**To:** Chassis design
**Subject:** Kick-off, medium tracked robot chassis

Small machine builders and university labs want to put their own drilling, handling or inspection machines on a driven base. They order one at a time from our catalogue and service it themselves with ordinary tools. We need a battery-driven, radio-controlled tracked chassis with a flat deck, steered by its two tracks. Plan for 100 a year, at a works cost of no more than €20,000 each.

**Load and duty**
- Payload 1,500 kg.
- At least 4.5 km/h on the level, laden, for one hour per charge.
- Laden, climb 1 in 10 continuously and 1 in 4 for short stretches, at reduced speed.
- Laden, turn on the spot on ground with a friction of 0.6.
- 48 V supply, 4 kW rated drive power.
- Ground pressure under the tracks no more than 45 kPa laden.

**Size**
- No more than 2,000 mm long, 1,550 mm wide and 450 mm to the top of the deck.
- Own mass no more than 700 kg.
- Ground clearance between the tracks at least 45 mm.

**Interface to the customer's machine**
- Flat area of at least 900 x 900 mm.
- Twelve M16 bolts, at (±200, ±150), (±175, ±175) and (±150, ±200) mm from the deck's centre.
- A central passage of at least 280 mm for cables, with power, data and emergency-stop connections below it.

**Environment and safety**
- Outdoor work in rain and mud, IP54.
- An emergency stop must remove drive power without relying on software. The laden chassis must then hold itself on 1 in 4.

**Service**
- Battery and electrics must come out without lifting the customer's machine off.
- Track tension must be adjustable from beside or beneath the chassis with hand tools.

---

## What each sprocket must give

I design for 580 kg own mass, so 2,080 kg or 20.4 kN laden. Rolling resistance is taken as 10% of weight. A 13-tooth sprocket at 72 mm pitch has a radius of 13 × 72 / 2π = 149 mm.

| Laden case | Torque per sprocket |
|---|---|
| Level | 20.4 kN × 0.10 / 2 × 149 mm = 152 N·m |
| 1 in 10 | 302 N·m |
| 1 in 4 | 516 N·m |
| Turn on the spot, friction 0.6 | 703 N·m |

The turn governs. Scrubbing 1,408 mm of track needs 0.6 × 20.4 × 1.408 / 4 = 4.3 kN·m, or 3.7 kN per track at 1,166 mm spacing. Rolling adds 1.0 kN.

Ground pressure sets the track width. At 200 mm it is 20.4 kN / (2 × 0.2 × 1.408 m²) = 36 kPa. At 150 mm it would be 48 kPa, over the limit.

## Layout: everything below a 400 mm deck

| Choice | Option | At the brief's limits | Result |
|---|---|---|---|
| Reduction | 20:1 | 28 N·m peak × 20 × 0.92 = 515 N·m | Cannot turn laden |
| | **30.7:1** | 790 N·m, 5.4 km/h | Chosen |
| | 40:1 | 2,950 rpm / 40 × 0.936 m = 4.1 km/h | Too slow |
| Gear position | Inboard, about 200 mm long | At 1,550 mm width, 155 mm left between the encoder caps; sprocket still needs its own shaft and bearings | Rejected |
| | **Inside the sprocket** | Gear lies within the track's width | Chosen |
| Electrics | Box on the deck | 400 + 194 = 594 mm high | Over 450 mm |
| | **Box between the tracks** | Bottom at 115 mm | Chosen |
| Running gear | Sprung arms | Ten more pivots and springs to pay for and service | Rejected on cost |
| | **Rigid axles** | Shocks reach the deck, at 1.5 m/s | Chosen |

## Frame that reaches inside the track loops

Two folded channels carry the wheels inside the tracks. Two box-section cross beams join them, dipping under the upper track runs. Their necks clear the belt's edge by 12 mm and its guide horns by 7 mm, and are about 50 mm deep.

In a laden turn each foot sees 5.1 kN upward and 3.1 kN sideways at the floor. That gives (5.1 × 0.10 + 3.1 × 0.27) kN·m / 26.5 cm³ ≈ 50 MPa nominal. The curve raises this locally to an estimated 150 MPa, still to be tested, against 235 MPa yield.

The deck is a plain 20 mm plate spanning 876 mm between the cross beams. Beside its 320 mm opening the stress is 7.4 kN × 0.288 m / 45 cm³ = 47 MPa, and it sags about 1.4 mm. A 12 mm plate would sag over 6 mm under the customer's machine.

## Hub drive

Each side has a bought 2 kW servo motor in line with its sprocket. Two planetary stages, 18/39/96 and 18/27/72 teeth, turn the hub at (1 + 96/18)(1 + 72/18) − 1 = 30.7:1.

- **Torque:** 358 N·m rated and 790 N·m peak up to 2.7 km/h; 182 N·m rated at 5.4 km/h.
- **Ring joint:** twelve M6 screws hold by friction, 12 × 16 kN × 0.12 × 64 mm ≈ 1,500 N·m.
- **Bearings:** two 30212 taper rollers, rated near 100 kN each. Track pull is at most 14.0 kN: 3.1 kN preload in each run plus 7.8 kN when the motor brake grips fully and the gear's losses add to it. The outer bearing lies almost under the track's middle.
- **Structure:** a 25 mm drive plate, tied to the side beam by two 15 mm ribs, carries spindle and motor in one bore.
- **Holding:** the motor brake gives 35 × 30.7 = 1,070 N·m at the sprocket. Standing on 1 in 4 needs 369 N·m.

## Wheels and track tension

All sixteen free wheels use two 6205 bearings. Fourteen share one axle design. On a sill, one road wheel may carry its whole side, 10.2 kN, against 2 × 7.8 kN static rating. The axle then bends at 5.1 kN × 33 mm / 1.53 cm³ = 110 MPa. Its circlip grooves see 97 MPa before the notch effect; their fatigue strength is still to be worked out. Axle slots open away from the load, so load seats the axles.

The idler slides 50 mm on a fork. An M20 screw, captive in a bulkhead, pushes it; 25 N·m gives roughly 6 kN. The hexagon does not travel, so one window in the beam serves every position. When the brake stops forward travel, the idler sees up to 2 × 7.8 = 15.6 kN, the whole static rating of its bearings. A weaker brake or larger idler bearings must give a margin before release.

## Making a hundred a year

The volume does not repay press tools, so the frame is cut and folded plate. Castings are kept for round pieces with hollow or spoked shapes.

| Pieces | Material | Process and what it asks |
|---|---|---|
| Side beams, webs, rails, ribs | S355 | Laser, fold where needed, weld; tabs locate rails and ribs |
| Deck, drive plates | S355 | Laser; deck drilled and tapped, plates milled |
| Cross-beam straps, roller and payload brackets, hood | S235 | Laser, fold; necks of the top straps rolled |
| Box and end walls, lid | DC01 | Laser; box folded and welded |
| Road wheels | PA6 | Turned from rod; tolerance rings hold the bearings |
| Idlers, rollers | Ductile iron | Sand cast with 2° draft, turned |
| Spindles, hubs, drums | Ductile iron | Sand cast with cores, turned |
| Sprockets | Wear steel 450 HB | Laser, bore milled |
| Ring gears, carriers | 42CrMo4 | Turned; broached or hobbed, with tool run-out |
| Suns, planets, pins, input shafts | 16MnCr5 | Turned, case-hardened, ground; gears hobbed |
| Axles, tension screws | C45 | Turned, milled |
| Thrust washers | Phosphor bronze | Laser, tumbled |
| Heat sinks | 6063-T6 | Sawn extrusion |

Tracks, motors, drives, battery, switchgear, bearings and seals are bought.

## Power, stop circuit and cables

Level driving at 4.5 km/h takes 2.04 kN × 1.25 m/s / (0.92 × 0.85) = 3.3 kW. The 48 V, 100 Ah pack stores 4.8 kWh, about 1.4 hours.

The stop loop feeds the drives' safe-torque-off inputs and the contactor and brake coils. It runs through two deck-corner buttons, the radio receiver and the payload plug with its two further buttons, so any of them drops power and brakes without software.

Motor leads leave through sealed plugs in the box's rear wall, under a hood. Two resistors under the deck take braking energy.

## Assembly and service

Side beams are welded first. The cross beams stay open on top until their inner seams are done. Wheels, hub gears, motors and tracks follow, then deck and box.

For service, unplug the box, remove eight M8 screws, lower it 20 mm on a pallet truck and roll it out forwards. The customer's machine stays on, and its own plug stays in. A machine that covers the deck's opening would bar the way to a socket in the box's lid, so the payload socket hangs from the deck on a 3 mm bracket, still below the opening, with a lead to a plug in the box's front wall. That costs one more plug and socket.

## Check against the brief

| Target | Verdict |
|---|---|
| 1,500 kg payload | The static stresses above stay below yield on level ground; weld and axle fatigue and the tracks' opposed thrust on the necks to be worked out, uneven ground and proof load to be tested |
| 4.5 km/h | Met: 5.4 km/h, 152 of 182 N·m rated |
| One hour per charge | About 1.4 h worked out; to be tested |
| 1 in 10 continuous | Torque met: 302 of 358 N·m; heating of the motors under the hood and of the drives on their heat sinks to be worked out |
| 1 in 4, short | Torque met: 516 of 790 N·m; motor heating to be tested |
| Turn at friction 0.6 | Within peak if the load is spread evenly along the tracks: 703 of 790 N·m; to be tested |
| 48 V, 4 kW | Met: two 2 kW motors |
| 45 kPa | Met as an average over the track's length: 36 kPa |
| Length | Met: about 1,765 mm, 1,790 mm with a stretched track |
| Width, height | Met: 1,385 mm over the lifting lugs; 400 mm |
| 700 kg | Met: the parts come to about 610 kg (frame and hood 255, tracks and wheels 130, drives 115, box 110); that is 1.4% more laden than I design for |
| 45 mm clearance | Met: 54 mm under the drive plates |
| Deck, bolts, passage | Met: 1,000 mm square, twelve M16, 320 mm opening, socket below |
| IP54 | Sealed box and hubs; to be tested |
| Stop, hold on 1 in 4 | Met: hardware loop, 1,070 against 369 N·m |
| Service access | Box met: the customer's machine and its plug stay in place; tension is set with spanners from the beam's inner side, reach from beneath to be tested |
| €20,000 | Not costed: parts and working hours must be priced before release; served by cut and folded plate, rigid axles and shared wheel parts |

Weak spots, all still open:
- **Grip:** above a friction of about 0.7 the chassis cannot turn on the spot fully laden. At 0.8 the payload for such a turn falls to about 1,240 kg. The buyer must say whether such ground occurs.
- **No recoil spring:** a stone in the track loads the idler directly. A spring between tension screw and fork has to be designed.
- **Long descents:** the resistors take 2 kW continuously, so the controller must slow the chassis when the battery is full. How hot the deck gets in cooling them is to be worked out.
- **Low stop buttons:** they sit 325 mm above the floor, so one must stoop beside moving tracks to press them. With each chassis we therefore supply a plug for the payload socket that takes the customer's power, data and emergency-stop leads and has two further stop buttons on leads, to be mounted within standing reach on both sides of the customer's machine. The stop loop stays open until this plug is in. The model that follows leaves out this plug and its two buttons, so they must be ordered in addition to its parts.

design.py (build123d, millimetres) builds the pieces and their assembly, and ends with product, the parts list, where each made piece names the folder of its shop programs. Its other words: bodies: what moves as one, the first standing still; joins: how the copies of a body hold; joints: a tree, each at 0 in the pose drawn; stops: copies that meet at the end of a range; couples: gears, screws, belts and cables; rolls: how it runs on the floor; cables: drawn only; order: each copy with the way it comes from, and how far; show: about six seconds of the product at work; along: threaded on before the wire is fixed; carries: the load of its use; yearly: how many are made in a year; spec: the ratings, loads, sizes and flows of such a product; drives: what moves each axis; tools: tool points with their payload. Part 1 of 4:

FILE: design.py
"""Medium tracked robot chassis: 48 V, two servo hub drives, 1500 kg on a steel deck.

x runs toward the sprockets (the rear), y to the right, z up; the origin lies on the floor under the deck's centre.
"""
import math
from functools import cache

from build123d import *


LEFT, RIGHT = SIDES = (-1, 1)
PLATE, THIN, COVER = 5, 3, 2  # sheet of the frame, of box, hood and lugs, of lid and straps; all but the side beams and the cross beams' necks are bent to a radius of their thickness
CLEAR = {3: 3.4, 4: 4.5, 5: 5.5, 6: 6.6, 8: 9, 10: 11, 16: 17}  # clearance holes
PITCH = {3: 0.5, 4: 0.7, 5: 0.8, 6: 1, 8: 1.25, 10: 1.5, 16: 2, 20: 2.5}  # coarse threads

# ---- Axes
TRACK_Y = 583  # middle of each track
AXLE_X, AXLE_Z = 704, 177.5  # sprocket at +x, idler at -x
ROAD_X, ROAD_Z = (-433, -233, -33, 208, 449), 115
ROLLER_X, ROLLER_Z = (-163, 288), 248.5
IDLER_TRAVEL = 50  # back from the taut track

# ---- Track, 200 x 72 x 52; radii are those round the sprocket
TRACK_W, TRACK_PITCH, LINKS = 200, 72, 52
CORE_R, PATH_R, BACK_R, TREAD_R = 135, 137.5, 159, AXLE_Z  # cores, roller paths, back of the belt, lug tips
EDGE_R = (140, 156)  # the belt thins toward its edges
LUGS, LUG_FIRST, LUG_DRAFT = 51, -11, 15
HORNS, HORN_R = 41, 108
WINDOW_W = 22

# ---- Deck
DECK, DECK_T, DECK_TOP, DECK_OPENING = 1000, 20, 400, 320
PAYLOAD_HOLES = [(sx * x, sy * y) for sx in SIDES for sy in SIDES for x, y in ((200, 150), (175, 175), (150, 200))]  # M16
DECK_SCREW_Y, DECK_TAP, DECK_DRILL = (-300, -100, 100, 300), 13.3, 15.6  # blind M10 from below
RESISTOR, RESISTOR_X, RESISTOR_FOOT, RESISTOR_TAP = (70, 400, 20), (255, 335), (16, 3), (9, 11)  # the braking resistors lie under the deck, which takes their heat
RESISTOR_HOLES = [(s * 25, t * (RESISTOR[1] + RESISTOR_FOOT[0]) / 2) for s in SIDES for t in SIDES]
RESISTOR_SCREWS = [(x + u, v) for x in RESISTOR_X for u, v in RESISTOR_HOLES]

# ---- Side beam and what is welded to it
BEAM_W, BEAM_LOW, BEAM_TOP, BEAM_NOSE, BEAM_END = 136, 101, 221, -760, 536
BEAM_IN = BEAM_W / 2 - PLATE  # from the track's middle to a wall's inside
BEAM_BEND = 1.5 * PLATE  # what S355 bears
BEAM_CORNER = BEAM_BEND + PLATE
NOSE_LOW, NOSE_TAPER_X = 133, -520
NUT_SLOT = 32
RAIL_W, TAB, TAB_PLAY = 16, 40, 0.4
LOWER_RAIL = dict(z=135, end=-525, tabs=(BEAM_NOSE + TAB / 2, -651, -561))
UPPER_RAIL = dict(z=198.5, end=-320, tabs=(-449, -349))
RAIL_BAR_T, RAIL_BAR_END = 8, -470  # backs an upper rail as far as the fork runs
OILING_X = -342  # window over the tension screw
SPANNER_AT, SPANNER_WINDOW = (-327, 153), (62, 74)  # in the inner wall, beside its hexagon and lock nut
BULKHEAD_X, BULKHEAD_T = -380, 20
BRACKET_FOOT, BRACKET_HEAD, BRACKET_H, BRACKET_DEPTH, BRACKET_TAB = 115, 78, 45, 32, 30
LUG_X, LUG_W, LUG_LOW, LUG_TOP, LUG_Y = (-493, 508), 55, 113, 282, 692.5
LUG_HOLES = ((253, 30), (217, 20), (187, 10), (137, 10))  # height, diameter
DRIVE_Y, DRIVE_T, DRIVE_R, DRIVE_FRONT = 481, 15, 123, 385  # the spindle's seat on the drive plate, and the wall between it and the motor
DRIVE_PLATE, DRIVE_POCKET_D, NUT_NOTCH = 25, 172, 38  # round the seat the plate is thicker, toward the track
RIB_Z, RIB_T, RIB_TAB_X, RIB_END, RIB_WING = (141.5, 190.5), 15, 500, 608, 45
POCKET = DRIVE_PLATE - DRIVE_T

# ---- Cross beams
CROSS_X, CROSS_W, CROSS_TOP = 438, 120, DECK_TOP - DECK_T
CROSS_REAR = CROSS_X + CROSS_W / 2
NECK_R = 80  # where a cross beam dips under the track
STRAP_END_Z = BEAM_TOP - BEAM_CORNER + math.sqrt(BEAM_CORNER**2 - BEAM_BEND**2)  # a top strap's end stands on the side beam's bend
WEEP_D = 8  # drains each foot through the side beam's top
SHOULDER = [(TRACK_Y + BEAM_W / 2, STRAP_END_Z), (TRACK_Y + BEAM_W / 2, 261), (480, 293, NECK_R), (433, CROSS_TOP)]
ARCH_Z = 302
ARCH = [(372, ARCH_Z), (527, BEAM_TOP)]
STOP_BUTTONS, STOP_ACCESS_D = [(s * 400, 325) for s in SIDES], 44  # y, z at the deck's front corners, reached from beside the tracks

# ---- Hood
HOOD_END, HOOD_TOP, WING_TOP = 774, 342, 284
HOOD_HALF = [(458, WING_TOP), (389, WING_TOP), (347, HOOD_TOP)]
HOOD_FLANGE, HOOD_FLANGE_TOP, WING_TAB, WING_TAB_TOP, WING_TAB_Y = 670, 375, 44, 312, 426
HOOD_SCREWS = [*[(y, 355) for y in range(-320, 321, 160)], (-WING_TAB_Y, 294), (WING_TAB_Y, 294)]
DRIP_W, DRIP_LOW, DRIP_TOP = 634, 281, 321
DRIP_SCREWS = [(y, 311) for y in range(-300, 301, 200)]

# ---- Free wheels: all turn on two bearings 6205
BEARING_6205 = (25, 52, 15)
BEARING_SPAN, WHEEL_HUB_L, WHEEL_SHOULDER_D = 80, 84, 44
TOLERANCE_RING = (51.96, 53.9, BEARING_6205[2])  # AN 52 x 15, as pressed in; its waves stay undrawn
CLIP_25 = dict(groove=23.9, slot=1.3, t=1.2, lug=4.4, back=3, hole=2, wide=4, gap=4.2)  # DIN 471
AXLE_THREAD, AXLE_END, AXLE_FLATS, AXLE_SLOT = 16, 25, 16.6, 17  # the flats keep an axle from turning in its slots
SHOULDER_PLAY, SHOULDER_LAND, SHOULDER_LEAD = 0.3, 9, 12  # each shoulder clears its wall, and falls away at this angle beside its land
ROAD_D, ROAD_W, ROAD_GAP, ROAD_WAIST, ROAD_DISH, ROAD_RIM = 150, 114, 62, 86, (88, 136), 3
DISC_T, DRAFT = 20, 2
IDLER = dict(d=2 * CORE_R, hub=68, spokes=9, spoke=18, inner=47, outer=102, corner=11, first=180)
ROLLER = dict(d=128, hub=62, spokes=9, spoke=13, inner=35.5, outer=57, corner=4.5, first=205)
FORK_T, FORK_PLAY, BRIDGE_X, BRIDGE_T, BRIDGE_LOW = 8, 0.5, 139, 20, -16.5  # from the idler's axle
FORK_LOW, FORK_TOP = LOWER_RAIL["z"] + PLATE / 2 + FORK_PLAY - AXLE_Z, UPPER_RAIL["z"] - PLATE / 2 - FORK_PLAY - AXLE_Z
FORK_IN = BEAM_IN - 0.8 - FORK_T
TENSION_D, TENSION_COLLAR, TENSION_SHANK = 20, (30, 10), 16.8  # in front of the bulkhead and in it
LOCK_D, LOCK_END, LOCK_NUT, TENSION_HEX = 16, 35, (24, 8), (12, 13.5, 20)  # behind the bulkhead: across flats, corners, long
FORK_NUT_D, FORK_NUT_THREAD = 30, 50  # half of it is in hand for a track that has stretched
FORK_VENT_D, FORK_VENT_Z = 3, 15  # in the nut's underside, behind the bridge's weld
FORK_NUT_X = BRIDGE_X + BRIDGE_T - AXLE_X
FORK_NUT_L, TENSION_L = IDLER_TRAVEL + FORK_NUT_THREAD, BULKHEAD_X - IDLER_TRAVEL - FORK_NUT_X  # the screw's tip meets the bridge at the end of the travel

# ---- Hub gear
SPIGOT_D, PILOT_PLAY = 114.3, 0.12  # the spigot of a 180-series servo flange; the spindle shares its bore
SPINDLE_FLANGE_D, SPINDLE_FLANGE_T, SPINDLE_PCD, SPINDLE_SCREWS, SPINDLE_BORE, SPINDLE_END = 170, 16, 148, 12, 44, 112
TAPER = dict(bore=60, od=110, t=23.75, cone=22, cup=19, roller=11.8, rollers=19, race=14.931, lean=13.126, apex=-170.172, reach=187.151)  # 30212
CONE_Z, SHIM = (46, 104), (60.1, 75, 1)  # DIN 988; the outer cone slides, and the stack under its circlip is chosen for 0.05 of end play
CUP_Z, CLIP_Z = (CONE_Z[0] + TAPER["t"], CONE_Z[1] - TAPER["t"]), CONE_Z[1] + SHIM[2]
CLIP_60 = dict(groove=57, slot=2.15, t=2, lug=7.4, back=5.8, hole=2.5, wide=5, gap=6.3)  # DIN 471
HUB_SEAL, HUB_SEAL_Z, INPUT_SEAL, INPUT_SEAL_Z = (85, 110, 14.5), 24.5, (25, 40, 7), 57
LABYRINTH_D, LABYRINTH_GAP = 122, 1.5  # the hub's skirt runs round this step of the spindle; the gap is packed with grease
HUB_Z, HUB_FLANGE_Z, DRUM_Z, HUB_END, DRUM_END = SPINDLE_FLANGE_T + LABYRINTH_GAP, 66, 84, 120, 193
HUB_D, FLANGE_D, BARREL_D, O_RING_Z, O_RING_SEAT = 136, 208, 144, 100, 139.2
OIL_ANGLE, OIL_Z, OIL_WAY_D, OIL_WAY_R, OIL_WAY_Z = 40, 75, 5, 62, 107
DRUM_D, DRUM_PILOT, DRUM_FLOOR_Z, THRUST_DISC, THRUST_DISC_Z = 154, 158, 186, (82, 2), 185.5
SPROCKET_T, TEETH, TOOTH_R, TOOTH_HALF_ANGLE, TOOTH_TIP = 20, 13, 156, 7.9, 9
SPROCKET_Z = TRACK_Y - DRIVE_Y - SPROCKET_T / 2
SPROCKET_TURN = 240  # of its first tooth
LIGHTENING_R, LIGHTENING_D = 113, 24
BOLT_R, BOLT_ANGLES = 90, [k + a for k in (0, 120, 240) for a in (-20, 0, 20, 60)]
SUN, BACKLASH, PLANET_ANGLES = 18, 0.08, (0, 120, 240)  # both suns have 18 teeth and float between their planets
FIRST = dict(module=1, planet=39, face=13, ring_tip=47.15, ring_l=26, needle=(14, 20, 12), needles=19, washer=26)  # on HK1412
OUTPUT = dict(module=1.5, planet=27, face=22, ring_tip=52.7, ring_l=38, needle=(20, 26, 20), needles=26, washer=32)  # on HK2020
for stage in (FIRST, OUTPUT):
    stage.update(ring=SUN + 2 * stage["planet"], orbit=stage["module"] * (SUN + stage["planet"]) / 2, seat=stage["needle"][1] - 0.02)  # the seat is N6
CARRIER_TURNS = 1 + OUTPUT["ring"] / SUN  # of the first carrier against the hub, for one turn of the hub
RATIO = (1 + FIRST["ring"] / SUN) * CARRIER_TURNS - 1  # 30.7, the case turning against the motor
RING_D, RING_PILOT, RING_LIP, RING_BOLT_R, RING_SEAT = 142, 118, 3, 64, 6.5
RING_SCREW_ANGLES, RING_Z = range(25, 360 + 25, 30), (HUB_END, HUB_END + OUTPUT["ring_l"])
THRUST_T, END_PLAY, SUN_WASHER_D, PIN_PRESS = 1, 0.2, 23, 0.03
CAGE_D, CAGE_BASE, CAGE_END, CAGE_BORES, CAGE_PILOT, CAGE_NECK = 100, 12, 156, (16, 32), (42, 6), (31.5, 2.5)  # the fixed carrier
CAGE_WINDOW, CAGE_CORNER, CAGE_WINDOW_FLOOR, CAGE_PIN_END = (54, OUTPUT["face"] + 2 * THRUST_T + END_PLAY), 8.5, 7, 16
CAGE_SPLINE, CAGE_SPLINE_Z = (1.25, 28, 1), (72, 90)  # module, teeth, and their height over the pitch circle in modules
CARRIER_D, CARRIER_T, CARRIER_Z, CARRIER_SPLINE = 84, 10, 157.5, (OUTPUT["module"], SUN, 0.5)
PIN_SHANK, PIN_HEAD, PIN_L = 12, (24, 2.2), FIRST["face"] + 2 * THRUST_T + END_PLAY
STAGE_2, STAGE_1 = SPINDLE_END + CAGE_BASE, CARRIER_Z + CARRIER_T  # each stage starts with a thrust washer
SUN_SHAFT_D, SUN_SHAFT_Z, SUN_TEETH_Z, SUN_NECK = 14, (49.5, STAGE_1 + PIN_L + PIN_HEAD[1]), (STAGE_1 + 0.5, STAGE_1 + 15), (11.7, 14, 2.5)
SOCKET_D, SOCKET_Z, INPUT_END, INPUT_SPLINE, INPUT_SPLINE_Z = 42, (-4, 52), 70, (0.5, 26, 1), 55
MOTOR_KEY, KEYWAY_TOP, SET_SCREW_Z = (8, 7, 40), 17.3, (8, 28)  # DIN 6885 A

# ---- Servo motor: z runs outboard from its flange
MOTOR_W, MOTOR_L, MOTOR_FLANGE_T, MOTOR_NOTCH, MOTOR_BOLT = 202, 245, 14, 64, 79
MOTOR_BANDS = ((-185, -172), (-MOTOR_L, -234))
CAP_D, CAP_L, GLAND_L = 80, 26, 24
MOTOR_GLANDS = dict(power=(5, -70, 28), brake=(42, -70, 19), encoder=(68, -42, 19), breather=(-32, -70, 19))  # x, y, across flats
MOTOR_SHAFT, MOTOR_KEY_Z = (28, 60), 33
MOTOR_RATED, MOTOR_PEAK, GEAR_EFFICIENCY = 12.7, 28, 0.92  # N m, up to 1500 rpm; above that the motor keeps its power
MOTOR_RPM = 2950  # the controller's limit, 5.4 km/h

# ---- Box
BOX_X, BOX_Y, BOX_LOW, BOX_RIM, OPENING_X = 495, 335, 115, 365, 345
FLOOR = BOX_LOW + THIN
BOX_SCREWS = [(s * (CROSS_X + d), t * 350) for s in SIDES for d in (-30, 30) for t in SIDES]
LID_X, FOAM_T, FOAM_SQUEEZED, LID_SPACER_D = 374, 8, 5, 10  # gasket and battery pads come from one sheet
LID_SCREWS = [*[(x, s * 352) for x in range(-300, 301, 200) for s in SIDES], *[(s * 360, y) for y in (-200, 0, 200) for s in SIDES]]
SINK, SINK_BASE, FIN, FIN_H, FIN_PITCH, FINS = 150, 5, 2.5, 15, 11.6, 12
SINK_SCREWS = [(-66, 0), (66, 0), *[(x, 5 * FIN_PITCH) for x in (-66, 0, 66)]]
REAR_SINK_Y, REAR_SINK_Z, SIDE_SINK = 101, 198, (58, 219)
DATA_SOCKET, DATA_SCREW, DATA_CUTOUT = (210, 251), 12.5, (19.8, 11.2)  # D-sub 9
VENT, DRAIN = (0, 146, 5), (470, 37, 10)
POWER_SOCKETS = [(-262, 200), (262, 240)]  # y, z on the rear wall
BRAKE_SOCKETS = [(math.copysign(302, y), z + 5) for y, z in POWER_SOCKETS]
ENCODER_SOCKETS = [(y, z - 60) for y, z in POWER_SOCKETS]
MOTOR_THREAD, POWER_THREAD, SIGNAL_THREAD, PANEL_THREAD, AERIAL_THREAD = 40, 25, 16, 22, 10
ISOLATOR, CONTROL_FUSE, CHARGE_SOCKET, AERIAL = (285, 220), (212, 220), (150, 220), (-200, 268)  # y, z on the front wall
STOP_SOCKET, RESISTOR_SOCKET = (-250, 165), (370, 150)  # x, z on the right wall
PAYLOAD_SOCKET, PAYLOAD_LEAD = (0, -165, 345), (-120, 220)  # under the deck, reached through its opening; its lead's plug, y, z on the front wall
PAYLOAD_BRACKET, PAYLOAD_SCREWS = (70, 21, 35), [(s * 25, -185) for s in SIDES]  # width, reach below the socket's middle, foot

# ---- Inside the box
BATTERY, BATTERY_X, PAD, PAD_Y, BATTERY_POST = (440, 480, 135), -110, 80, 195, (200, 235)
STRAP_X, STRAP_W, STRAP_FOOT, STUD_Y = (-220, 0), 40, 272, 256
BATTERY_LOW = FLOOR + FOAM_SQUEEZED
BATTERY_TOP = BATTERY_LOW + BATTERY[2]
GEAR_PLATE, GEAR_PLATE_X, GEAR_PLATE_Z = (215, 630), 247.5, FLOOR + 10
GEAR_TOP = GEAR_PLATE_Z + PLATE
GEAR_PLATE_SCREWS = [(x, y) for x in (152, 333) for y in (-303, 130)] + [(333, 303), (205, 303)]
BOARD, BOARD_AT, BOARD_T, BOARD_Z = (80, 150), (190, 0), 1.6, GEAR_PLATE_Z + 15
BOARD_HOLES = [(s * (BOARD[0] / 2 - 5), t * (BOARD[1] / 2 - 5)) for s in SIDES for t in SIDES]
BOARD_PLUGS = dict(supply=(-30, -44), stop=(-30, -26), receiver=(-30, -4), data=(-30, 17), coil=(-30, 36), precharge=(-30, 55), payload=(0, -66),
                   payload_coil=(30, -54), left_brake=(30, -36), left_drive=(30, -14), right_drive=(30, 14), right_brake=(30, 42))
# Units on the gear plate: place, body, span of the two screws, and the terminals on top (x, y, diameter)
FOOT_T, TERMINAL_H = 5, 8
FUSE = dict(at=(175, 234), body=(32, 90, 30), span=106, terminals=dict(battery=(0, -34, 16), out=(0, 34, 16), tap=(8, 17, 8)))
CHARGE_FUSE = dict(at=(196, 118), body=(24, 56, 24), span=70, terminals=dict(supply=(0, 18, 10), out=(0, -18, 10)))
CONTACTOR = dict(at=(300, 235), body=(58, 58, 62), span=74, terminals=dict(supply=(-14, 0, 16), out=(14, 0, 16), coil=(0, -20, 8), bleed=(-14, 15, 6)))
PRECHARGE = dict(at=(228, 215), body=(28, 50, 14), span=64, terminals=dict(supply=(0, 18, 5), out=(0, -18, 5)))
PRECHARGE_RELAY = dict(at=(246, 140), body=(26, 30, 26), span=44, terminals=dict(supply=(0, 9, 5), out=(7, -7, 5), coil=(-7, -7, 5)))
BUS = dict(at=(297, 0), body=(60, 200, 27), span=216, terminals={**{f"plus{k}": (17, 84 - 28 * k, 14) for k in range(7)}, **{f"minus{k}": (-17, 84 - 28 * k, 14) for k in range(7)}})
PAYLOAD_RELAY = dict(at=(300, -190), body=(40, 40, 45), span=56, terminals=dict(supply=(10, 6, 10), out=(-10, 6, 10), coil=(0, -12, 6)))
RECEIVER = dict(at=(175, -160), body=(56, 100, 35), span=116, terminals=dict(data=(0, 38, 10), aerial=(0, -38, 6)))
UNITS = (FUSE, CHARGE_FUSE, CONTACTOR, PRECHARGE, PRECHARGE_RELAY, BUS, PAYLOAD_RELAY, RECEIVER)
DRIVE_CASE, CONVERTER_CASE = (150, 150, 48), (150, 96, 40)
DRIVE_TERMINALS = dict(plus=(-20, 58, 14), minus=(20, 58, 14), motor=(0, 15, 22), encoder=(0, -25, 12), bus=(-25, -55, 10), dump=(25, -55, 10))
CONVERTER_TERMINALS = dict(plus=58, minus=35, out=8)  # heights on its rear end

BASE = (Align.CENTER, Align.CENTER, Align.MIN)
TOP = (Align.CENTER, Align.CENTER, Align.MAX)


# ======================================================================== Sketches that many pieces use
def polar(r, angle):
    return r * math.cos(math.radians(angle)), r * math.sin(math.radians(angle))


def mirrored(half):
    """The corners of a half, followed by their mirror images across the second axis."""
    return [*half, *[(-c[0], *c[1:]) for c in reversed(half)]]


def outline(corners, plane=Plane.XY):
    """A face through (x, y) corners. A third number rounds the corner, or chamfers it if negative."""
    with BuildSketch(plane) as face:
        Polygon(*[c[:2] for c in corners], align=None)
        for size in sorted({c[2] for c in corners if len(c) > 2}):
            spots = [face.vertices().sort_by_distance((*c[:2], 0))[0] for c in corners if c[2:] == (size,)]
            if size > 0:
                fillet(spots, size)
            else:
                chamfer(spots, -size)
    return face.sketch


def beside(line, t):
    """The polyline that runs t to the left of a polyline."""
    ways = [(Vector(b) - Vector(a)).normalized() for a, b in zip(line, line[1:])]
    lefts = [Vector(-w.Y, w.X) for w in ways]
    mitres = [lefts[0], *[(a + b) / (1 + a.dot(b)) for a, b in zip(lefts, lefts[1:])], lefts[-1]]
    return [(p[0] + t * m.X, p[1] + t * m.Y) for p, m in zip(line, mitres)]


def folded(line, t, plane, radius=None):
    """The section of a folded sheet: one face follows the line, the metal lies to its left. A third number gives a bend an inner radius of its own."""
    radii, line = [(*c, radius or t)[2] for c in line[1:-1]], [c[:2] for c in line]
    other = beside(line, t)
    left_turns = [(Vector(b) - Vector(a)).cross(Vector(c) - Vector(b)).Z > 0 for a, b, c in zip(line, line[1:], line[2:])]
    near = [(*p, r + t if left else r) for p, r, left in zip(line[1:], radii, left_turns)]
    far = [(*p, r if left else r + t) for p, r, left in zip(other[1:], radii, left_turns)]
    return outline([line[0], *near, line[-1], other[-1], *reversed(far), other[0]], plane)


def flange(t, height, plane):
    """The section of a flange that leaves a sheet at the plane's origin along +x and turns down by a right angle."""
    with BuildSketch(plane) as face:
        with Locations((0, -2 * t)):
            Circle(2 * t)
            Circle(t, mode=Mode.SUBTRACT)
            Rectangle(2 * t, 2 * t, align=Align.MIN, mode=Mode.INTERSECT)
        with Locations((2 * t, -2 * t)):
            Rectangle(t, height - 2 * t, align=Align.MAX)
    return face.sketch


def turned(profile):
    """The half section of a turned piece, from (radius, z) corners."""
    return outline(profile, Plane.XZ)


def ring_profile(bore, outside, width, edge=0.0):
    """A plain ring standing on z = 0, its outer edges broken."""
    broken = (-edge,) if edge else ()
    return [(bore / 2, 0), (outside / 2, 0, *broken), (outside / 2, width, *broken), (bore / 2, width)]


def blind_hole(d, depth, drill=None, drilled=None):
    """A hole from z = 0 downward that ends in the drill's point; a thread or reamed seat of d stops short of the drilled depth."""
    r, deep = (drill or d) / 2, drilled or depth
    step = [(d / 2, -depth), (r, -depth)] if drill else []
    with BuildPart() as hole:
        revolve(turned([(0, 0), (d / 2, 0), *step, (r, -deep), (0, -deep - r / math.tan(math.radians(59)))]), Axis.Z)
    return hole.part


def axle_slot(length):
    """Seats an axle's flatted end at the origin, and is open toward +x."""
    with BuildSketch() as slot:
        Circle(BEARING_6205[0] / 2)
        Rectangle(length, AXLE_SLOT, align=(Align.MIN, Align.CENTER))
        Rectangle(2 * length, AXLE_SLOT, mode=Mode.INTERSECT)
    return slot.sketch


def tooth_flank(module, teeth, root, tip, thinned):
    """(radius, half angle) along an involute flank of 20 degrees, from its base or root to its tip."""
    pitch_r = module * teeth / 2
    base = pitch_r * math.cos(math.radians(20))
    involute = lambda r: math.sqrt((r / base) ** 2 - 1) - math.acos(base / r)
    start = max(base, root)
    radii = [start + (tip - start) * k for k in (0, 0.12, 0.35, 0.65, 1)]
    return [(r, math.degrees((math.pi * module / 2 - thinned) / (2 * pitch_r) + involute(pitch_r) - involute(r))) for r in radii]


@cache
def gear(module, teeth, root, tip, thinned):
    """The outline of a spur gear with a tooth on +x."""
    flank, step = tooth_flank(module, teeth, root, tip, thinned), 360 / teeth
    foot = flank[0][1]
    with BuildSketch() as face:
        with BuildLine():
            for a in [k * step for k in range(teeth)]:
                for side in SIDES:
                    Spline(*[polar(r, a + side * half) for r, half in flank])
                    if flank[0][0] > root:
                        Line(polar(root, a + side * foot), polar(flank[0][0], a + side * foot))
                ThreePointArc(polar(tip, a - flank[-1][1]), polar(tip, a), polar(tip, a + flank[-1][1]))
                ThreePointArc(polar(root, a + foot), polar(root, a + step / 2), polar(root, a + step - foot))
        make_face()
    return face.sketch


def tip_r(module, teeth, height=1):
    return module * (teeth / 2 + height)


def hobbed(module, teeth, height=1):
    """A gear, or a spline's shaft with shorter teeth."""
    return gear(module, teeth, tip_r(module, teeth, -1.25), tip_r(module, teeth, height), BACKLASH)


def spline_bore(module, teeth, height):
    """The radii of a splined hole: as bored, and as broached."""
    return tip_r(module, teeth, -0.5), tip_r(module, teeth, height) + 0.1


def spline_hole(module, teeth, height):
    return gear(module, teeth, *spline_bore(module, teeth, height), 0)


def ring_gaps(stage):
    return gear(stage["module"], stage["ring"], stage["ring_tip"], tip_r(stage["module"], stage["ring"], 1.25), -BACKLASH)


# ======================================================================== Welded frame
def make_deck():
    with BuildPart() as deck:
        with BuildSketch():
            RectangleRounded(DECK, DECK, 5)
            Circle(DECK_OPENING / 2, mode=Mode.SUBTRACT)
            with Locations(*PAYLOAD_HOLES):
                Circle(16 / 2, mode=Mode.SUBTRACT)
        extrude(amount=DECK_T)
        with Locations(*[Pos(s * CROSS_X, y) * Rot(180, 0, 0) for s in SIDES for y in DECK_SCREW_Y]):
            add(blind_hole(10, DECK_TAP, 8.5, DECK_DRILL), mode=Mode.SUBTRACT)
        with Locations(*[Pos(spot) * Rot(180, 0, 0) for spot in RESISTOR_SCREWS + PAYLOAD_SCREWS]):
            add(blind_hole(5, RESISTOR_TAP[0], 4.2, RESISTOR_TAP[1]), mode=Mode.SUBTRACT)
    return deck.part


def make_side_beam(side):
    """A channel, open below. Axles go up into its notches, and their nuts clamp its walls to their shoulders."""
    half, step_x = BEAM_W / 2, BEAM_NOSE + TAB + TAB_PLAY / 2
    with BuildPart() as beam:
        extrude(folded([(half, BEAM_LOW), (half, BEAM_TOP), (-half, BEAM_TOP), (-half, BEAM_LOW)], PLATE, Plane.YZ.offset(BEAM_NOSE), BEAM_BEND), BEAM_END - BEAM_NOSE)
        with BuildSketch(Plane.XZ):
            Polygon((BEAM_NOSE, BEAM_LOW), (NOSE_TAPER_X, BEAM_LOW), (BEAM_NOSE, NOSE_LOW), align=None)
            with Locations((BEAM_NOSE, LOWER_RAIL["z"] + (PLATE + TAB_PLAY) / 2)):
                Rectangle(step_x - BEAM_NOSE, 20, align=(Align.MIN, Align.MAX))  # the first tab's slot runs out of the nose
            with Locations((BEAM_NOSE, AXLE_Z)):
                SlotCenterToCenter(2 * (IDLER_TRAVEL - AXLE_X - BEAM_NOSE) - (NUT_SLOT - 30), NUT_SLOT)  # its end stops the idler's washer
            with Locations(*[(x, ROAD_Z) for x in ROAD_X]):
                add(axle_slot(20), rotation=-90)
            with Locations(*[(x, rail["z"]) for rail in (LOWER_RAIL, UPPER_RAIL) for x in rail["tabs"] if x > step_x]):
                Rectangle(TAB + TAB_PLAY, PLATE + TAB_PLAY)
        extrude(amount=half, both=True, mode=Mode.SUBTRACT)
        with BuildSketch(Plane.XZ):
            with Locations(SPANNER_AT):
                RectangleRounded(*SPANNER_WINDOW, 6)
            with Locations(*[(RIB_TAB_X, z) for z in RIB_Z]):
                Rectangle(TAB + TAB_PLAY, RIB_T + TAB_PLAY)
        extrude(amount=side * half, mode=Mode.SUBTRACT)
        with BuildSketch(Plane.XY.offset(BEAM_TOP)):
            with Locations((BEAM_NOSE, 0)):  # room for the idler
                RectangleRounded(448, 80, 8)
                RectangleRounded(484, 28, 6)
            with Locations((OILING_X, 0)):
                RectangleRounded(28, 68, 8)
            with Locations(*[(s * CROSS_X, 0) for s in SIDES]):
                Circle(WEEP_D / 2)
            with Locations(*[(x, 0) for x in ROLLER_X]):  # room for the carrier rollers and their hubs
                RectangleRounded(146, 30, 6)
                RectangleRounded(44, WHEEL_HUB_L + 6, 6)
            with Locations(*[(x, s * (half - BEAM_CORNER / 2)) for x in ROLLER_X for s in SIDES]):  # notches for the brackets' tabs
                Rectangle(BRACKET_TAB + TAB_PLAY, BEAM_CORNER)
        extrude(amount=-BEAM_CORNER, mode=Mode.SUBTRACT)
    return beam.part


def make_left_side_beam():
    return make_side_beam(LEFT)


def make_right_side_beam():
    return make_side_beam(RIGHT)


def make_rail(rail):
    """Guides the idler's fork; its tabs are plug-welded in the beam's wall."""
    with BuildPart() as strip:
        with BuildSketch():
            add(outline([(BEAM_NOSE, 0), (BEAM_NOSE, -RAIL_W, -3), (rail["end"], -RAIL_W, -3), (rail["end"], 0)]))
            with Locations(*[(x, PLATE / 2) for x in rail["tabs"]]):
                Rectangle(TAB, PLATE)
        extrude(amount=PLATE / 2, both=True)
    return strip.part


def make_lower_rail():
    return make_rail(LOWER_RAIL)


def make_upper_rail():
    return make_rail(UPPER_RAIL)


def make_rail_bar():
    """Stands on an upper rail and is welded to it and to the beam's top, which so takes the idler's load from the ground."""
    with BuildPart() as bar:
        with BuildSketch():
            with Locations((BEAM_NOSE, BEAM_TOP - PLATE)):
                Rectangle(RAIL_BAR_END - BEAM_NOSE, BEAM_TOP - UPPER_RAIL["z"] - 1.5 * PLATE, align=(Align.MIN, Align.MAX))
        extrude(amount=RAIL_BAR_T / 2, both=True)
    return bar.part


def make_bulkhead():
    """Bears the tension screw's collar. Its ears pass under the rails and are welded to both walls; its tongue hangs between the treads of the first road wheel."""
    half, top, ear = BEAM_IN - RAIL_W, BEAM_TOP - PLATE - AXLE_Z, UPPER_RAIL["z"] - PLATE / 2 - FORK_PLAY - AXLE_Z
    with BuildPart() as plate:
        with BuildSketch():
            add(outline(mirrored([(22, -22, 8), (28, -5, 6), (BEAM_IN, -5), (BEAM_IN, ear), (half, ear), (half, top)])))
            Circle(CLEAR[LOCK_D] / 2, mode=Mode.SUBTRACT)
        extrude(amount=BULKHEAD_T)
    return plate.part


def make_beam_end():
    with BuildPart() as plate:
        with BuildSketch():
            add(outline(mirrored([(BEAM_IN, BEAM_LOW - AXLE_Z), (BEAM_IN, BEAM_TOP - PLATE - AXLE_Z, -BEAM_BEND)])))
            with Locations((0, -20)):
                Circle(20, mode=Mode.SUBTRACT)  # lets mud out
        extrude(amount=PLATE)
    return plate.part


def make_roller_bracket():
    """A trapezoid with both slanting edges folded inward; the axle drops into its slot."""
    slant, bend = Vector((BRACKET_HEAD - BRACKET_FOOT) / 2, BRACKET_H), 2 * PLATE
    up = slant.normalized()
    out, lean = Vector(up.Y, -up.X), -up.X / up.Y
    foot = BRACKET_FOOT / 2 - bend / up.Y
    edge = Plane((foot, 0, 0), out, -up)
    with BuildPart() as bracket:
        extrude(flange(PLATE, BRACKET_DEPTH, edge), bend * lean - slant.length)
        with BuildSketch(edge):  # the flange reaches down to the beam
            with Locations((bend, -bend)):
                Rectangle(PLATE, BRACKET_DEPTH - bend, align=Align.MAX)
        extrude(amount=PLATE * lean)
        mirror(about=Plane.YZ)
        with BuildSketch():
            add(outline(mirrored([(BRACKET_TAB / 2, -BEAM_CORNER), (BRACKET_TAB / 2, 0), (foot, 0), (foot + slant.X, BRACKET_H)])))
            with Locations((0, ROLLER_Z - BEAM_TOP)):
                add(axle_slot(20), rotation=90, mode=Mode.SUBTRACT)
        extrude(amount=-PLATE)
    return bracket.part


def make_lifting_lug():
    """For the empty chassis. Sides and bottom are folded back to the beam."""
    half, low, depth = LUG_W / 2 - 2 * THIN, LUG_LOW + 2 * THIN, LUG_Y - TRACK_Y - BEAM_W / 2
    centre = LUG_TOP - LUG_W / 2
    shoulder = centre + math.sqrt((LUG_W / 2) ** 2 - half**2)
    with BuildPart() as lug:
        extrude(flange(THIN, depth, Plane((half, low, 0), (1, 0, 0), (0, -1, 0))), low - shoulder + 4)  # the bends end square
        extrude(outline([(shoulder - 4, -2 * THIN - 2), (BEAM_TOP - 6, -depth), (shoulder, -depth)], Plane.YZ), LUG_W, mode=Mode.SUBTRACT)
        mirror(about=Plane.YZ)
        extrude(flange(THIN, depth, Plane((half, low, 0), (0, -1, 0), (-1, 0, 0))), 2 * half)
        with BuildSketch():
            with BuildLine():
                Polyline((-half, shoulder), (-half, low), (half, low), (half, shoulder))
                ThreePointArc((half, shoulder), (0, LUG_TOP), (-half, shoulder))
            make_face()
            for z, d in LUG_HOLES:
                with Locations((0, z)):
                    Circle(d / 2, mode=Mode.SUBTRACT)
        extrude(amount=-THIN)
    return lug.part


SPINDLE_HOLES = [polar(SPINDLE_PCD / 2, (k + 0.5) * 360 / SPINDLE_SCREWS) for k in range(SPINDLE_SCREWS)]
MOTOR_HOLES = [(s * MOTOR_BOLT, t * MOTOR_BOLT) for s in SIDES for t in SIDES]
SPINDLE_SEAT = 8.5  # the screws' heads lie under the motor's flange


@cache
def make_left_drive_plate():
    """Carries the spindle in a pocket whose floor is z = 0, and the motor on its inner face; one bore centres both."""
    front, waist, half = DRIVE_FRONT - AXLE_X, BEAM_END - AXLE_X, BEAM_TOP - AXLE_Z
    low, nut = BEAM_LOW - AXLE_Z, (ROAD_X[-1] - AXLE_X, ROAD_Z - AXLE_Z)
    with BuildPart() as plate:
        with BuildSketch(Plane.XY.offset(POCKET)):
            with BuildLine():
                upper, lower = [polar(DRIVE_R, math.degrees(math.atan2(y, waist) - s * math.acos(DRIVE_R / math.hypot(waist, y)))) for y, s in ((half, 1), (low, -1))]
                Polyline(upper, (waist, half), (front, half), (front, low), (waist, low), lower)
                ThreePointArc(lower, (DRIVE_R, 0), upper)
            make_face()
            with Locations((nut[0], low)):
                SlotCenterToCenter(2 * (nut[1] - low), NUT_NOTCH, rotation=90, mode=Mode.SUBTRACT)  # lets a socket reach the last road wheel's nut
            Circle(SPIGOT_D / 2, mode=Mode.SUBTRACT)
            with Locations(*MOTOR_HOLES):
                Circle(10 / 2, mode=Mode.SUBTRACT)
        extrude(amount=-DRIVE_PLATE)
        Cylinder(DRIVE_POCKET_D / 2, POCKET, align=BASE, mode=Mode.SUBTRACT)
        with Locations(*[Pos(x, y, -DRIVE_T) * Rot(180, 0, 0) for x, y in SPINDLE_HOLES]):
            CounterBoreHole(CLEAR[8] / 2, 7, SPINDLE_SEAT)
        chamfer([e for e in plate.edges().filter_by(GeomType.CIRCLE) if abs(e.radius - SPIGOT_D / 2) < 0.01], 0.8)
    return plate.part


def make_right_drive_plate():
    with BuildPart() as plate:
        add(make_left_drive_plate())
        mirror(about=Plane.XZ, mode=Mode.REPLACE)
    return plate.part


def make_drive_rib():
    """A gusset from the beam's end to the spindle's pocket; y runs outward from the beam's wall. Its tab and its hook set the drive plate's place."""
    face, front = DRIVE_Y + POCKET - TRACK_Y + BEAM_W / 2, DRIVE_FRONT - 12
    with BuildPart() as rib:
        with BuildSketch():
            add(outline([(front, 0), (front, face - 8), (DRIVE_FRONT, face - 8), (DRIVE_FRONT, face), (RIB_END, face), (RIB_END, face + 6), (BEAM_END + 8, RIB_WING), (BEAM_END, RIB_WING), (BEAM_END, 0)]))
            with Locations((RIB_TAB_X, PLATE / 2)):
                Rectangle(TAB, PLATE)
        extrude(amount=RIB_T / 2, both=True)
    return rib.part


def make_web(spots, d):
    foot, shoulder, neck, top = SHOULDER
    with BuildPart() as web:
        with BuildSketch():
            add(outline(mirrored([(*ARCH[0], PLATE), ARCH[1], (foot[0], BEAM_TOP), (*shoulder, 2 * PLATE), neck, (*top, 2 * PLATE)])))
            with Locations(*spots):
                Circle(d / 2, mode=Mode.SUBTRACT)
        extrude(amount=PLATE)
    return web.part


def make_cross_web():
    """The inner web of either cross beam. In the front one its holes let the stop buttons' nuts, a socket spanner and the lead in."""
    return make_web(STOP_BUTTONS, STOP_ACCESS_D)


def make_front_web():
    return make_web(STOP_BUTTONS, PANEL_THREAD + 0.4)


def make_rear_web():
    return make_web(HOOD_SCREWS + DRIP_SCREWS, 5)


def make_top_strap():
    with BuildPart() as strap:
        extrude(folded(mirrored(SHOULDER), PLATE, Plane.YZ), CROSS_W / 2 - PLATE, both=True)
        with Locations(*[(0, y, CROSS_TOP) for y in DECK_SCREW_Y]):
            Hole(CLEAR[10] / 2, 2 * PLATE)
    return strap.part


STRAP_NUTS = [(x - CROSS_X, y) for x, y in BOX_SCREWS if x > 0]


def make_arch_strap():
    """Closes a cross beam below. The box hangs from nuts welded over its small holes; the large ones let the deck's screws and their key through."""
    with BuildPart() as strap:
        extrude(folded(mirrored(ARCH[::-1])[::-1], PLATE, Plane.YZ), CROSS_W / 2 - PLATE, both=True)
        with Locations(*[(0, y, ARCH_Z + PLATE) for y in DECK_SCREW_Y]):
            Hole(24 / 2, 2 * PLATE)
        with Locations(*[(x, y, ARCH_Z + PLATE) for x, y in STRAP_NUTS]):
            Hole(CLEAR[8] / 2, 2 * PLATE)
    return strap.part


def make_hood():
    """A hat over the motors, screwed to the rear cross beam by a flange and two tabs."""
    root = CROSS_REAR + 2 * THIN
    with BuildPart() as hood:
        extrude(folded(mirrored(HOOD_HALF), THIN, Plane.YZ.offset(root)), HOOD_END - root)
        for y, width, low, top in ((0, HOOD_FLANGE, HOOD_TOP, HOOD_FLANGE_TOP), *[(s * WING_TAB_Y, WING_TAB, WING_TOP, WING_TAB_TOP) for s in SIDES]):
            extrude(flange(THIN, top - low + THIN, Plane((root, y, low - THIN), (-1, 0, 0), (0, -1, 0))), width / 2, both=True)
        with BuildSketch(Plane.YZ.offset(CROSS_REAR)):
            with Locations(*HOOD_SCREWS):
                Circle(CLEAR[5] / 2)
        extrude(amount=THIN, mode=Mode.SUBTRACT)
    return hood.part


def make_payload_bracket():
    """Hangs the payload socket from the deck, so that the customer's plug stays in when the box comes out."""
    x, y, z = PAYLOAD_SOCKET
    width, reach, foot = PAYLOAD_BRACKET
    with BuildPart() as bracket:
        extrude(folded([(y, z - reach), (y, CROSS_TOP), (y - foot, CROSS_TOP)], THIN, Plane.YZ.offset(x)), width / 2, both=True)
        extrude(holes([(x, z, POWER_THREAD + 0.4)], Plane.XZ.offset(-y)), THIN, mode=Mode.SUBTRACT)
        extrude(holes([(*p, CLEAR[5]) for p in PAYLOAD_SCREWS], Plane.XY.offset(CROSS_TOP)), -THIN, mode=Mode.SUBTRACT)
    return bracket.part


def make_drip_plate():
    """Leads water past the seam between the cross beam and the box."""
    with BuildPart() as plate:
        with BuildSketch():
            add(outline(mirrored([(DRIP_W / 2, DRIP_LOW, 8), (DRIP_W / 2, DRIP_TOP, 3)])))
            with Locations(*DRIP_SCREWS):
                Circle(CLEAR[5] / 2, mode=Mode.SUBTRACT)
        extrude(amount=THIN)
    return plate.part


# ======================================================================== Running gear
def on_loop(count, first=0.0):
    """Places evenly spaced round the track, 72 or 90 apart on the straights: x along the belt, y outward from the wheels' line of centres."""
    radius = {LINKS: TEETH * 4 * AXLE_X / (LINKS - TEETH) / math.tau, LUGS: 132, HORNS: 136}[count]
    half = 2 * AXLE_X + math.pi * radius
    places = []
    for k in range(count):
        lap, along = divmod((first + AXLE_X + k * 2 * half / count) % (2 * half), half)
        turn = max(along - 2 * AXLE_X, 0) / radius
        places.append(Rot(0, 0, 180 * lap) * Pos(min(along - AXLE_X, AXLE_X), 0) * Rot(0, 0, -math.degrees(turn)))
    return places


def make_track():
    """Endless rubber track, as it lies on its wheels."""
    # its steel cords and cores stay undrawn
    half, level = TRACK_W / 2, Plane((0, 0, 0), (1, 0, 0), (0, 1, 0))
    section = mirrored([(14, CORE_R), (14, PATH_R), (60, PATH_R), (half, EDGE_R[0]), (half, EDGE_R[1]), (65, BACK_R)])
    with BuildPart() as lug:
        root = EDGE_R[1] - 3
        extrude(outline([(-22.5, 15.5), (22.5, 15.5), (22.5, 33), (14.5, half - 0.5), (-14.5, half - 0.5), (-22.5, 33)], level.offset(root)), TREAD_R - root, taper=LUG_DRAFT)
    with BuildPart() as horn:
        for r, length, inner, outer in ((PATH_R + 5, 64, 11.3, 30.5), (HORN_R, 43, 15, 23)):
            with BuildSketch(level.offset(r)):
                with Locations((0, (inner + outer) / 2)):
                    Rectangle(length, outer - inner)
        loft(ruled=True)
    with BuildPart() as window:
        for r, length in ((CORE_R - 5, 42), (BACK_R + 3, 26)):
            with BuildSketch(level.offset(r)):
                Rectangle(length, WINDOW_W)
        loft(ruled=True)
    pair = (Location(), Rot(0, 180, 0))
    with BuildPart() as track:
        for end in (Location(), Rot(0, 0, 180)):
            face = end * outline(section, Plane((AXLE_X, 0, 0), (0, 0, 1), (-1, 0, 0)))
            extrude(face, 2 * AXLE_X)
            revolve(face, Axis((end * Pos(AXLE_X, 0)).position, (0, 0, -1)), 180)
        add([place * side * lug.part for place in on_loop(LUGS, LUG_FIRST) for side in pair] + [place * side * horn.part for place in on_loop(HORNS) for side in pair])
        first_window = AXLE_X + (90 - SPROCKET_TURN) * TEETH / 360 * 4 * AXLE_X / (LINKS - TEETH)  # on the sprocket's first tooth
        add([place * window.part for place in on_loop(LINKS, first_window)], mode=Mode.SUBTRACT)
    return track.part


def bearing_bore(hub_l, seat_d):
    """Two seats for a 6205 with a shoulder between them, from the lower face to the upper."""
    seat, floor = seat_d / 2, BEARING_SPAN / 2 - BEARING_6205[2]
    lower = [(seat, -hub_l / 2, -1), (seat, -floor), (WHEEL_SHOULDER_D / 2, -floor)]
    return [*lower, *[(r, -z, *edge) for r, z, *edge in reversed(lower)]]


def both_faces(upper):
    return [*upper, *[(r, -z, *edge) for r, z, *edge in reversed(upper)]]


ROAD_PROFILE = [*bearing_bore(WHEEL_HUB_L + 6, TOLERANCE_RING[1] - 0.1), *both_faces([(ROAD_DISH[0] / 2, WHEEL_HUB_L / 2 + 3), (ROAD_DISH[1] / 2, ROAD_W / 2 - ROAD_RIM), (ROAD_DISH[1] / 2, ROAD_W / 2),
                                                                   (ROAD_D / 2, ROAD_W / 2, 3), (ROAD_D / 2, ROAD_GAP / 2), (ROAD_WAIST / 2, ROAD_GAP / 2)])]


def make_road_wheel():
    """Twin treads run on the roller paths; the groove between them clears the horns. Tolerance rings grip the bearings as the nylon swells."""
    with BuildPart() as wheel:
        revolve(turned(ROAD_PROFILE), Axis.Z)
    return wheel.part


def disc_wheel_profile(w):
    root = w["hub"] / 2 + (WHEEL_HUB_L - DISC_T) / 2 * math.tan(math.radians(DRAFT))
    return [*bearing_bore(WHEEL_HUB_L, BEARING_6205[1] - 0.04), *both_faces([(w["hub"] / 2, WHEEL_HUB_L / 2), (root, DISC_T / 2, 3), (w["d"] / 2, DISC_T / 2, -1)])]


def spoke_windows(w):
    """The windows of a cast wheel, drafted both ways from its middle plane."""
    half_angle = math.pi / w["spokes"]
    width = lambda x: x * math.tan(half_angle) - w["spoke"] / 2 / math.cos(half_angle)
    with BuildPart() as window:
        with BuildSketch() as sector:
            Polygon((w["inner"], -width(w["inner"])), (w["outer"], -width(w["outer"])), (w["outer"], width(w["outer"])), (w["inner"], width(w["inner"])), align=None)
            fillet(sector.vertices().group_by(Axis.X)[-1], w["corner"])
            fillet(sector.vertices().group_by(Axis.X)[0], width(w["inner"]))
        extrude(amount=DISC_T, taper=-DRAFT)
        mirror(about=Plane.XY)
    return [Rot(0, 0, w["first"] + (k + 0.5) * 360 / w["spokes"]) * window.part for k in range(w["spokes"])]


def make_disc_wheel(w):
    with BuildPart() as wheel:
        revolve(turned(disc_wheel_profile(w)), Axis.Z)
        add(spoke_windows(w), mode=Mode.SUBTRACT)
    return wheel.part


def make_idler():
    return make_disc_wheel(IDLER)


def make_carrier_roller():
    return make_disc_wheel(ROLLER)


def axle_profile(shoulder, wall):
    """Two circlip grooves hold the bearings; each thread ends in a relief under its washer."""
    r, groove, end, clip, neck = BEARING_6205[0] / 2 - 0.005, CLIP_25["groove"] / 2, shoulder + wall + AXLE_END, BEARING_SPAN / 2, shoulder + wall - 1
    return both_faces([(0, end), (AXLE_THREAD / 2, end, -1.5), (AXLE_THREAD / 2, neck + 3), (6.5, neck + 3), (6.5, neck), (r, neck, -0.8),
                       (r, clip + CLIP_25["slot"]), (groove, clip + CLIP_25["slot"]), (groove, clip), (r, clip)])


def shoulder_line(shoulder):
    """(across, along) an axle's shoulder, which leads itself in between the walls."""
    land, far = shoulder - SHOULDER_PLAY, BEARING_6205[0]
    return mirrored([(far, land - (far - SHOULDER_LAND / 2) * math.tan(math.radians(SHOULDER_LEAD))), (SHOULDER_LAND / 2, land)])


def make_axle(shoulder=BEAM_IN, wall=PLATE):
    line = shoulder_line(shoulder)
    with BuildPart() as axle:
        revolve(turned(axle_profile(shoulder, wall)), Axis.Z)
        for s in SIDES:
            for t in SIDES:
                flat = [(x, t * z) for x, z in (*line, (line[-1][0], shoulder + wall), (line[0][0], shoulder + wall))]
                extrude(outline(flat, Plane.XZ.offset(s * AXLE_FLATS / 2)), 10, dir=(0, -s, 0), mode=Mode.SUBTRACT)
    return axle.part


def make_idler_axle():
    return make_axle(FORK_IN, FORK_T)


SPACER = (26, 32, BEARING_SPAN - 2 * BEARING_6205[2])


def make_spacer_tube():
    with BuildPart() as tube:
        revolve(turned(ring_profile(*SPACER)), Axis.Z)
    return tube.part


def make_fork_leg():
    """Slides between the rails; the track's pull holds the axle at the end of its slot."""
    rear = BRIDGE_X + BRIDGE_T
    with BuildPart() as leg:
        with BuildSketch():
            add(outline([(-18, FORK_LOW, 4), (BRIDGE_X - 10, FORK_LOW), (rear, BRIDGE_LOW), (rear, FORK_TOP, -2), (-18, FORK_TOP, 4)]))
            add(axle_slot(20), rotation=180, mode=Mode.SUBTRACT)
            with Locations((50, -1)):
                Circle(14, mode=Mode.SUBTRACT)
        extrude(amount=FORK_T / 2, both=True)
    return leg.part


def make_fork_bridge():
    with BuildPart() as bridge:
        Box(2 * FORK_IN, FORK_TOP - BRIDGE_LOW, BRIDGE_T, align=(Align.CENTER, Align.MIN, Align.MIN))
    return bridge.part

FORK_NUT_PROFILE = [(10.5, 0), (FORK_NUT_D / 2, 0, -0.5), (FORK_NUT_D / 2, FORK_NUT_L, -1), (TENSION_D / 2, FORK_NUT_L), (TENSION_D / 2, FORK_NUT_L - FORK_NUT_THREAD + 0.2), (10.5, FORK_NUT_L - FORK_NUT_THREAD)]


def make_fork_nut():
    """A sleeve on the fork's bridge, tapped at its far end and filled with grease. Its vent lets out what the screw displaces."""
    with BuildPart() as nut:
        revolve(turned(FORK_NUT_PROFILE), Axis.Z)
        with Locations(radial(FORK_NUT_D / 2, FORK_VENT_Z, -90)):
            Hole(FORK_VENT_D / 2, FORK_NUT_D / 2)
    return nut.part


TENSION_PROFILE = [(0, -TENSION_L), (TENSION_D / 2, -TENSION_L, -2), (TENSION_D / 2, -TENSION_COLLAR[1] - 5), (8.2, -TENSION_COLLAR[1] - 5), (8.2, -TENSION_COLLAR[1]),
                   (TENSION_COLLAR[0] / 2, -TENSION_COLLAR[1], -0.5), (TENSION_COLLAR[0] / 2, 0, -0.5), (TENSION_SHANK / 2, 0), (TENSION_SHANK / 2, BULKHEAD_T - 3), (6.5, BULKHEAD_T - 3), (6.5, BULKHEAD_T),
                   (LOCK_D / 2, BULKHEAD_T), (LOCK_D / 2, LOCK_END, -1), (TENSION_HEX[1] / 2, LOCK_END), (TENSION_HEX[1] / 2, LOCK_END + TENSION_HEX[2], -0.7), (0, LOCK_END + TENSION_HEX[2])]


def make_tension_screw():
    """Turns in the bulkhead, so its hexagon stays in the window while the fork travels. The lock nut clamps its collar. 25 N m tension a track."""
    with BuildPart() as screw:
        revolve(turned(TENSION_PROFILE), Axis.Z)
        with BuildSketch(Plane.XY.offset(LOCK_END + 1)):
            Circle(LOCK_D / 2)
            RegularPolygon(TENSION_HEX[0] / 2, 6, major_radius=False, mode=Mode.SUBTRACT)
        extrude(amount=TENSION_HEX[2], mode=Mode.SUBTRACT)
    return screw.part


# ======================================================================== Hub gear
LIGHTENING_HOLES = [polar(LIGHTENING_R, a) for a in range(20, 360, 40)]


def make_sprocket():
    step, teeth = 360 / TEETH, []
    tip = math.degrees(TOOTH_TIP / 2 / TOOTH_R)
    for a in [k * step for k in range(TEETH)]:
        teeth += [polar(CORE_R, a - TOOTH_HALF_ANGLE), (*polar(TOOTH_R, a - tip), 6), (*polar(TOOTH_R, a + tip), 6), polar(CORE_R, a + TOOTH_HALF_ANGLE)]
    with BuildPart() as sprocket:
        with BuildSketch():
            add(outline(teeth))
            Circle(DRUM_PILOT / 2, mode=Mode.SUBTRACT)
            with Locations(*LIGHTENING_HOLES):
                Circle(LIGHTENING_D / 2, mode=Mode.SUBTRACT)
            with Locations(*[polar(BOLT_R, a) for a in BOLT_ANGLES]):
                Circle(CLEAR[10] / 2, mode=Mode.SUBTRACT)
        extrude(amount=SPROCKET_T)
        chamfer([e for e in sprocket.edges().filter_by(GeomType.CIRCLE) if abs(e.radius - DRUM_PILOT / 2) < 0.01], 1)
    return sprocket.part


JOURNAL_R, LAND_R, STEP_Z = TAPER["bore"] / 2 - 0.01, HUB_SEAL[0] / 2, HUB_SEAL_Z - LABYRINTH_GAP  # the load stands still on the cones, so they slide on
CLIP_GROOVE = (CLIP_Z + CLIP_60["t"] - CLIP_60["slot"], CLIP_Z + CLIP_60["t"])
SPINDLE_OUTSIDE = [(SPINDLE_BORE / 2, -6, -1), ((SPIGOT_D - PILOT_PLAY) / 2, -6, -1), ((SPIGOT_D - PILOT_PLAY) / 2, 0), (SPINDLE_FLANGE_D / 2, 0, -1), (SPINDLE_FLANGE_D / 2, SPINDLE_FLANGE_T, -1),
                   (LABYRINTH_D / 2, SPINDLE_FLANGE_T, 0.8), (LABYRINTH_D / 2, STEP_Z, -0.5), (LAND_R, STEP_Z, 1.2), (LAND_R, CONE_Z[0] - 6), (LAND_R - 1, CONE_Z[0] - 3), (36, CONE_Z[0] - 3), (36, CONE_Z[0]),
                   (JOURNAL_R, CONE_Z[0], 1.5), (JOURNAL_R, SPINDLE_END, -1)]
SPINDLE_INSIDE = [(CAGE_PILOT[0] / 2, SPINDLE_END, -0.8), (CAGE_PILOT[0] / 2, CAGE_SPLINE_Z[1] + 2), *[(spline_bore(*CAGE_SPLINE)[0], z) for z in CAGE_SPLINE_Z[::-1]], (INPUT_SEAL[1] / 2 - 0.9, CAGE_SPLINE_Z[0]),
                  (INPUT_SEAL[1] / 2 - 0.9, INPUT_SEAL_Z + INPUT_SEAL[2]), (INPUT_SEAL[1] / 2, INPUT_SEAL_Z + INPUT_SEAL[2]), (INPUT_SEAL[1] / 2, INPUT_SEAL_Z - 1), (SPINDLE_BORE / 2, INPUT_SEAL_Z - 4)]


def make_spindle():
    """The fixed stub that the hub runs on. Its spline takes the gear's reaction from the fixed carrier."""
    with BuildPart() as spindle:
        revolve(turned(SPINDLE_OUTSIDE + SPINDLE_INSIDE), Axis.Z)
        with Locations((0, 0, CLIP_GROOVE[0])):
            add(make_ring(CLIP_60["groove"], TAPER["od"], CLIP_60["slot"]), mode=Mode.SUBTRACT)
        extrude(spline_hole(*CAGE_SPLINE), SPINDLE_END, mode=Mode.SUBTRACT)
        with Locations(*SPINDLE_HOLES):
            Hole(8 / 2)
    return spindle.part


CUP_R, BARREL_R, LIP_R = TAPER["od"] / 2 - 0.03, BARREL_D / 2 - 0.04, (RING_PILOT - PILOT_PLAY) / 2  # the cups are pressed in; drum and ring gears slide on
SKIRT_R = (LABYRINTH_D + LABYRINTH_GAP) / 2
HUB_PROFILE = [(SKIRT_R, HUB_Z, -0.5), (HUB_D / 2, HUB_Z, -1), (HUB_D / 2, HUB_FLANGE_Z, 5), (FLANGE_D / 2, HUB_FLANGE_Z, -1), (FLANGE_D / 2, DRUM_Z, -0.5), (BARREL_R, DRUM_Z),
               (BARREL_R, O_RING_Z - 2), (O_RING_SEAT / 2, O_RING_Z - 2), (O_RING_SEAT / 2, O_RING_Z + 2), (BARREL_R, O_RING_Z + 2), (BARREL_R, HUB_END, -1),
               (LIP_R, HUB_END), (LIP_R, HUB_END + RING_LIP, -0.5), (CUP_R, HUB_END + RING_LIP, -1), (CUP_R, CUP_Z[1]), (CUP_R - 6, CUP_Z[1]), (CUP_R - 6, CUP_Z[0]), (CUP_R, CUP_Z[0]),
               (CUP_R, HUB_SEAL_Z, -1), (SKIRT_R, HUB_SEAL_Z)]
HUB_TAP, OIL_TAP = (15, 18), 10
RING_HOLES = [polar(RING_BOLT_R, a) for a in RING_SCREW_ANGLES]
radial = lambda r, z, angle: Rot(0, 0, angle) * Pos(r, 0, z) * Rot(0, 90, 0)


def make_hub():
    """Its M10 x 1 plug fills and drains the oil: turned level, it gives the oil's height. A drilled way leads to it from the gears, past the outer cup."""
    with BuildPart() as hub:
        revolve(turned(HUB_PROFILE), Axis.Z)
        with Locations(*[polar(BOLT_R, a) for a in BOLT_ANGLES]):
            Hole(10 / 2)
        with Locations(*[(*spot, HUB_END) for spot in RING_HOLES]):
            add(blind_hole(6, HUB_TAP[0], 5, HUB_TAP[1]), mode=Mode.SUBTRACT)
        with Locations(radial(FLANGE_D / 2, OIL_Z, OIL_ANGLE)):
            add(blind_hole(10, OIL_TAP, 9, FLANGE_D / 2 - CUP_R + 10), mode=Mode.SUBTRACT)
        with Locations((*polar(OIL_WAY_R, OIL_ANGLE), HUB_END)):
            add(blind_hole(OIL_WAY_D, HUB_END - OIL_Z), mode=Mode.SUBTRACT)
        with Locations(radial(BARREL_D / 2, OIL_WAY_Z, OIL_ANGLE)):
            add(blind_hole(OIL_WAY_D, BARREL_D / 2 - CUP_R + 2), mode=Mode.SUBTRACT)
    return hub.part


RECESS = (THRUST_DISC[0] / 2 + 0.25, THRUST_DISC_Z + THRUST_DISC[1])
DRUM_PROFILE = [(BARREL_D / 2, DRUM_Z, -1.2), (FLANGE_D / 2, DRUM_Z, -0.5), (FLANGE_D / 2, SPROCKET_Z, -0.5), ((DRUM_PILOT - PILOT_PLAY) / 2, SPROCKET_Z),
                ((DRUM_PILOT - PILOT_PLAY) / 2, SPROCKET_Z + SPROCKET_T + 2, -1), (DRUM_D / 2, SPROCKET_Z + SPROCKET_T + 2), (DRUM_D / 2, DRUM_END, 1.5), (0, DRUM_END),
                (0, RECESS[1]), RECESS, (RECESS[0], DRUM_FLOOR_Z), (BARREL_D / 2, DRUM_FLOOR_Z, 3)]


def make_drum():
    """The red cover of the gears, clamped between hub and sprocket, which it centres."""
    with BuildPart() as drum:
        revolve(turned(DRUM_PROFILE), Axis.Z)
        with Locations(*[(*polar(BOLT_R, a), SPROCKET_Z) for a in BOLT_ANGLES]):
            Hole(CLEAR[10] / 2)
    return drum.part


def make_thrust_disc():
    """Lies in the drum's floor, and keeps the first sun and the first carrier's pins in their places."""
    with BuildPart() as disc:
        Cylinder(THRUST_DISC[0] / 2, THRUST_DISC[1], align=BASE)
    return disc.part


def ring_gear_profile(stage):
    """Each ring gear is centred by the lip of the piece under it; the output ring has such a lip for the other."""
    tip, length, recess = stage["ring_tip"], stage["ring_l"], RING_LIP + 0.5
    top = [(LIP_R, length), (LIP_R, length + RING_LIP, -0.5), (tip, length + RING_LIP)] if stage is OUTPUT else [(tip, length)]
    return [(tip, recess), (RING_PILOT / 2, recess), (RING_PILOT / 2, 0, -0.5), (RING_D / 2, 0, -0.8), (RING_D / 2, length, -0.8), *top]
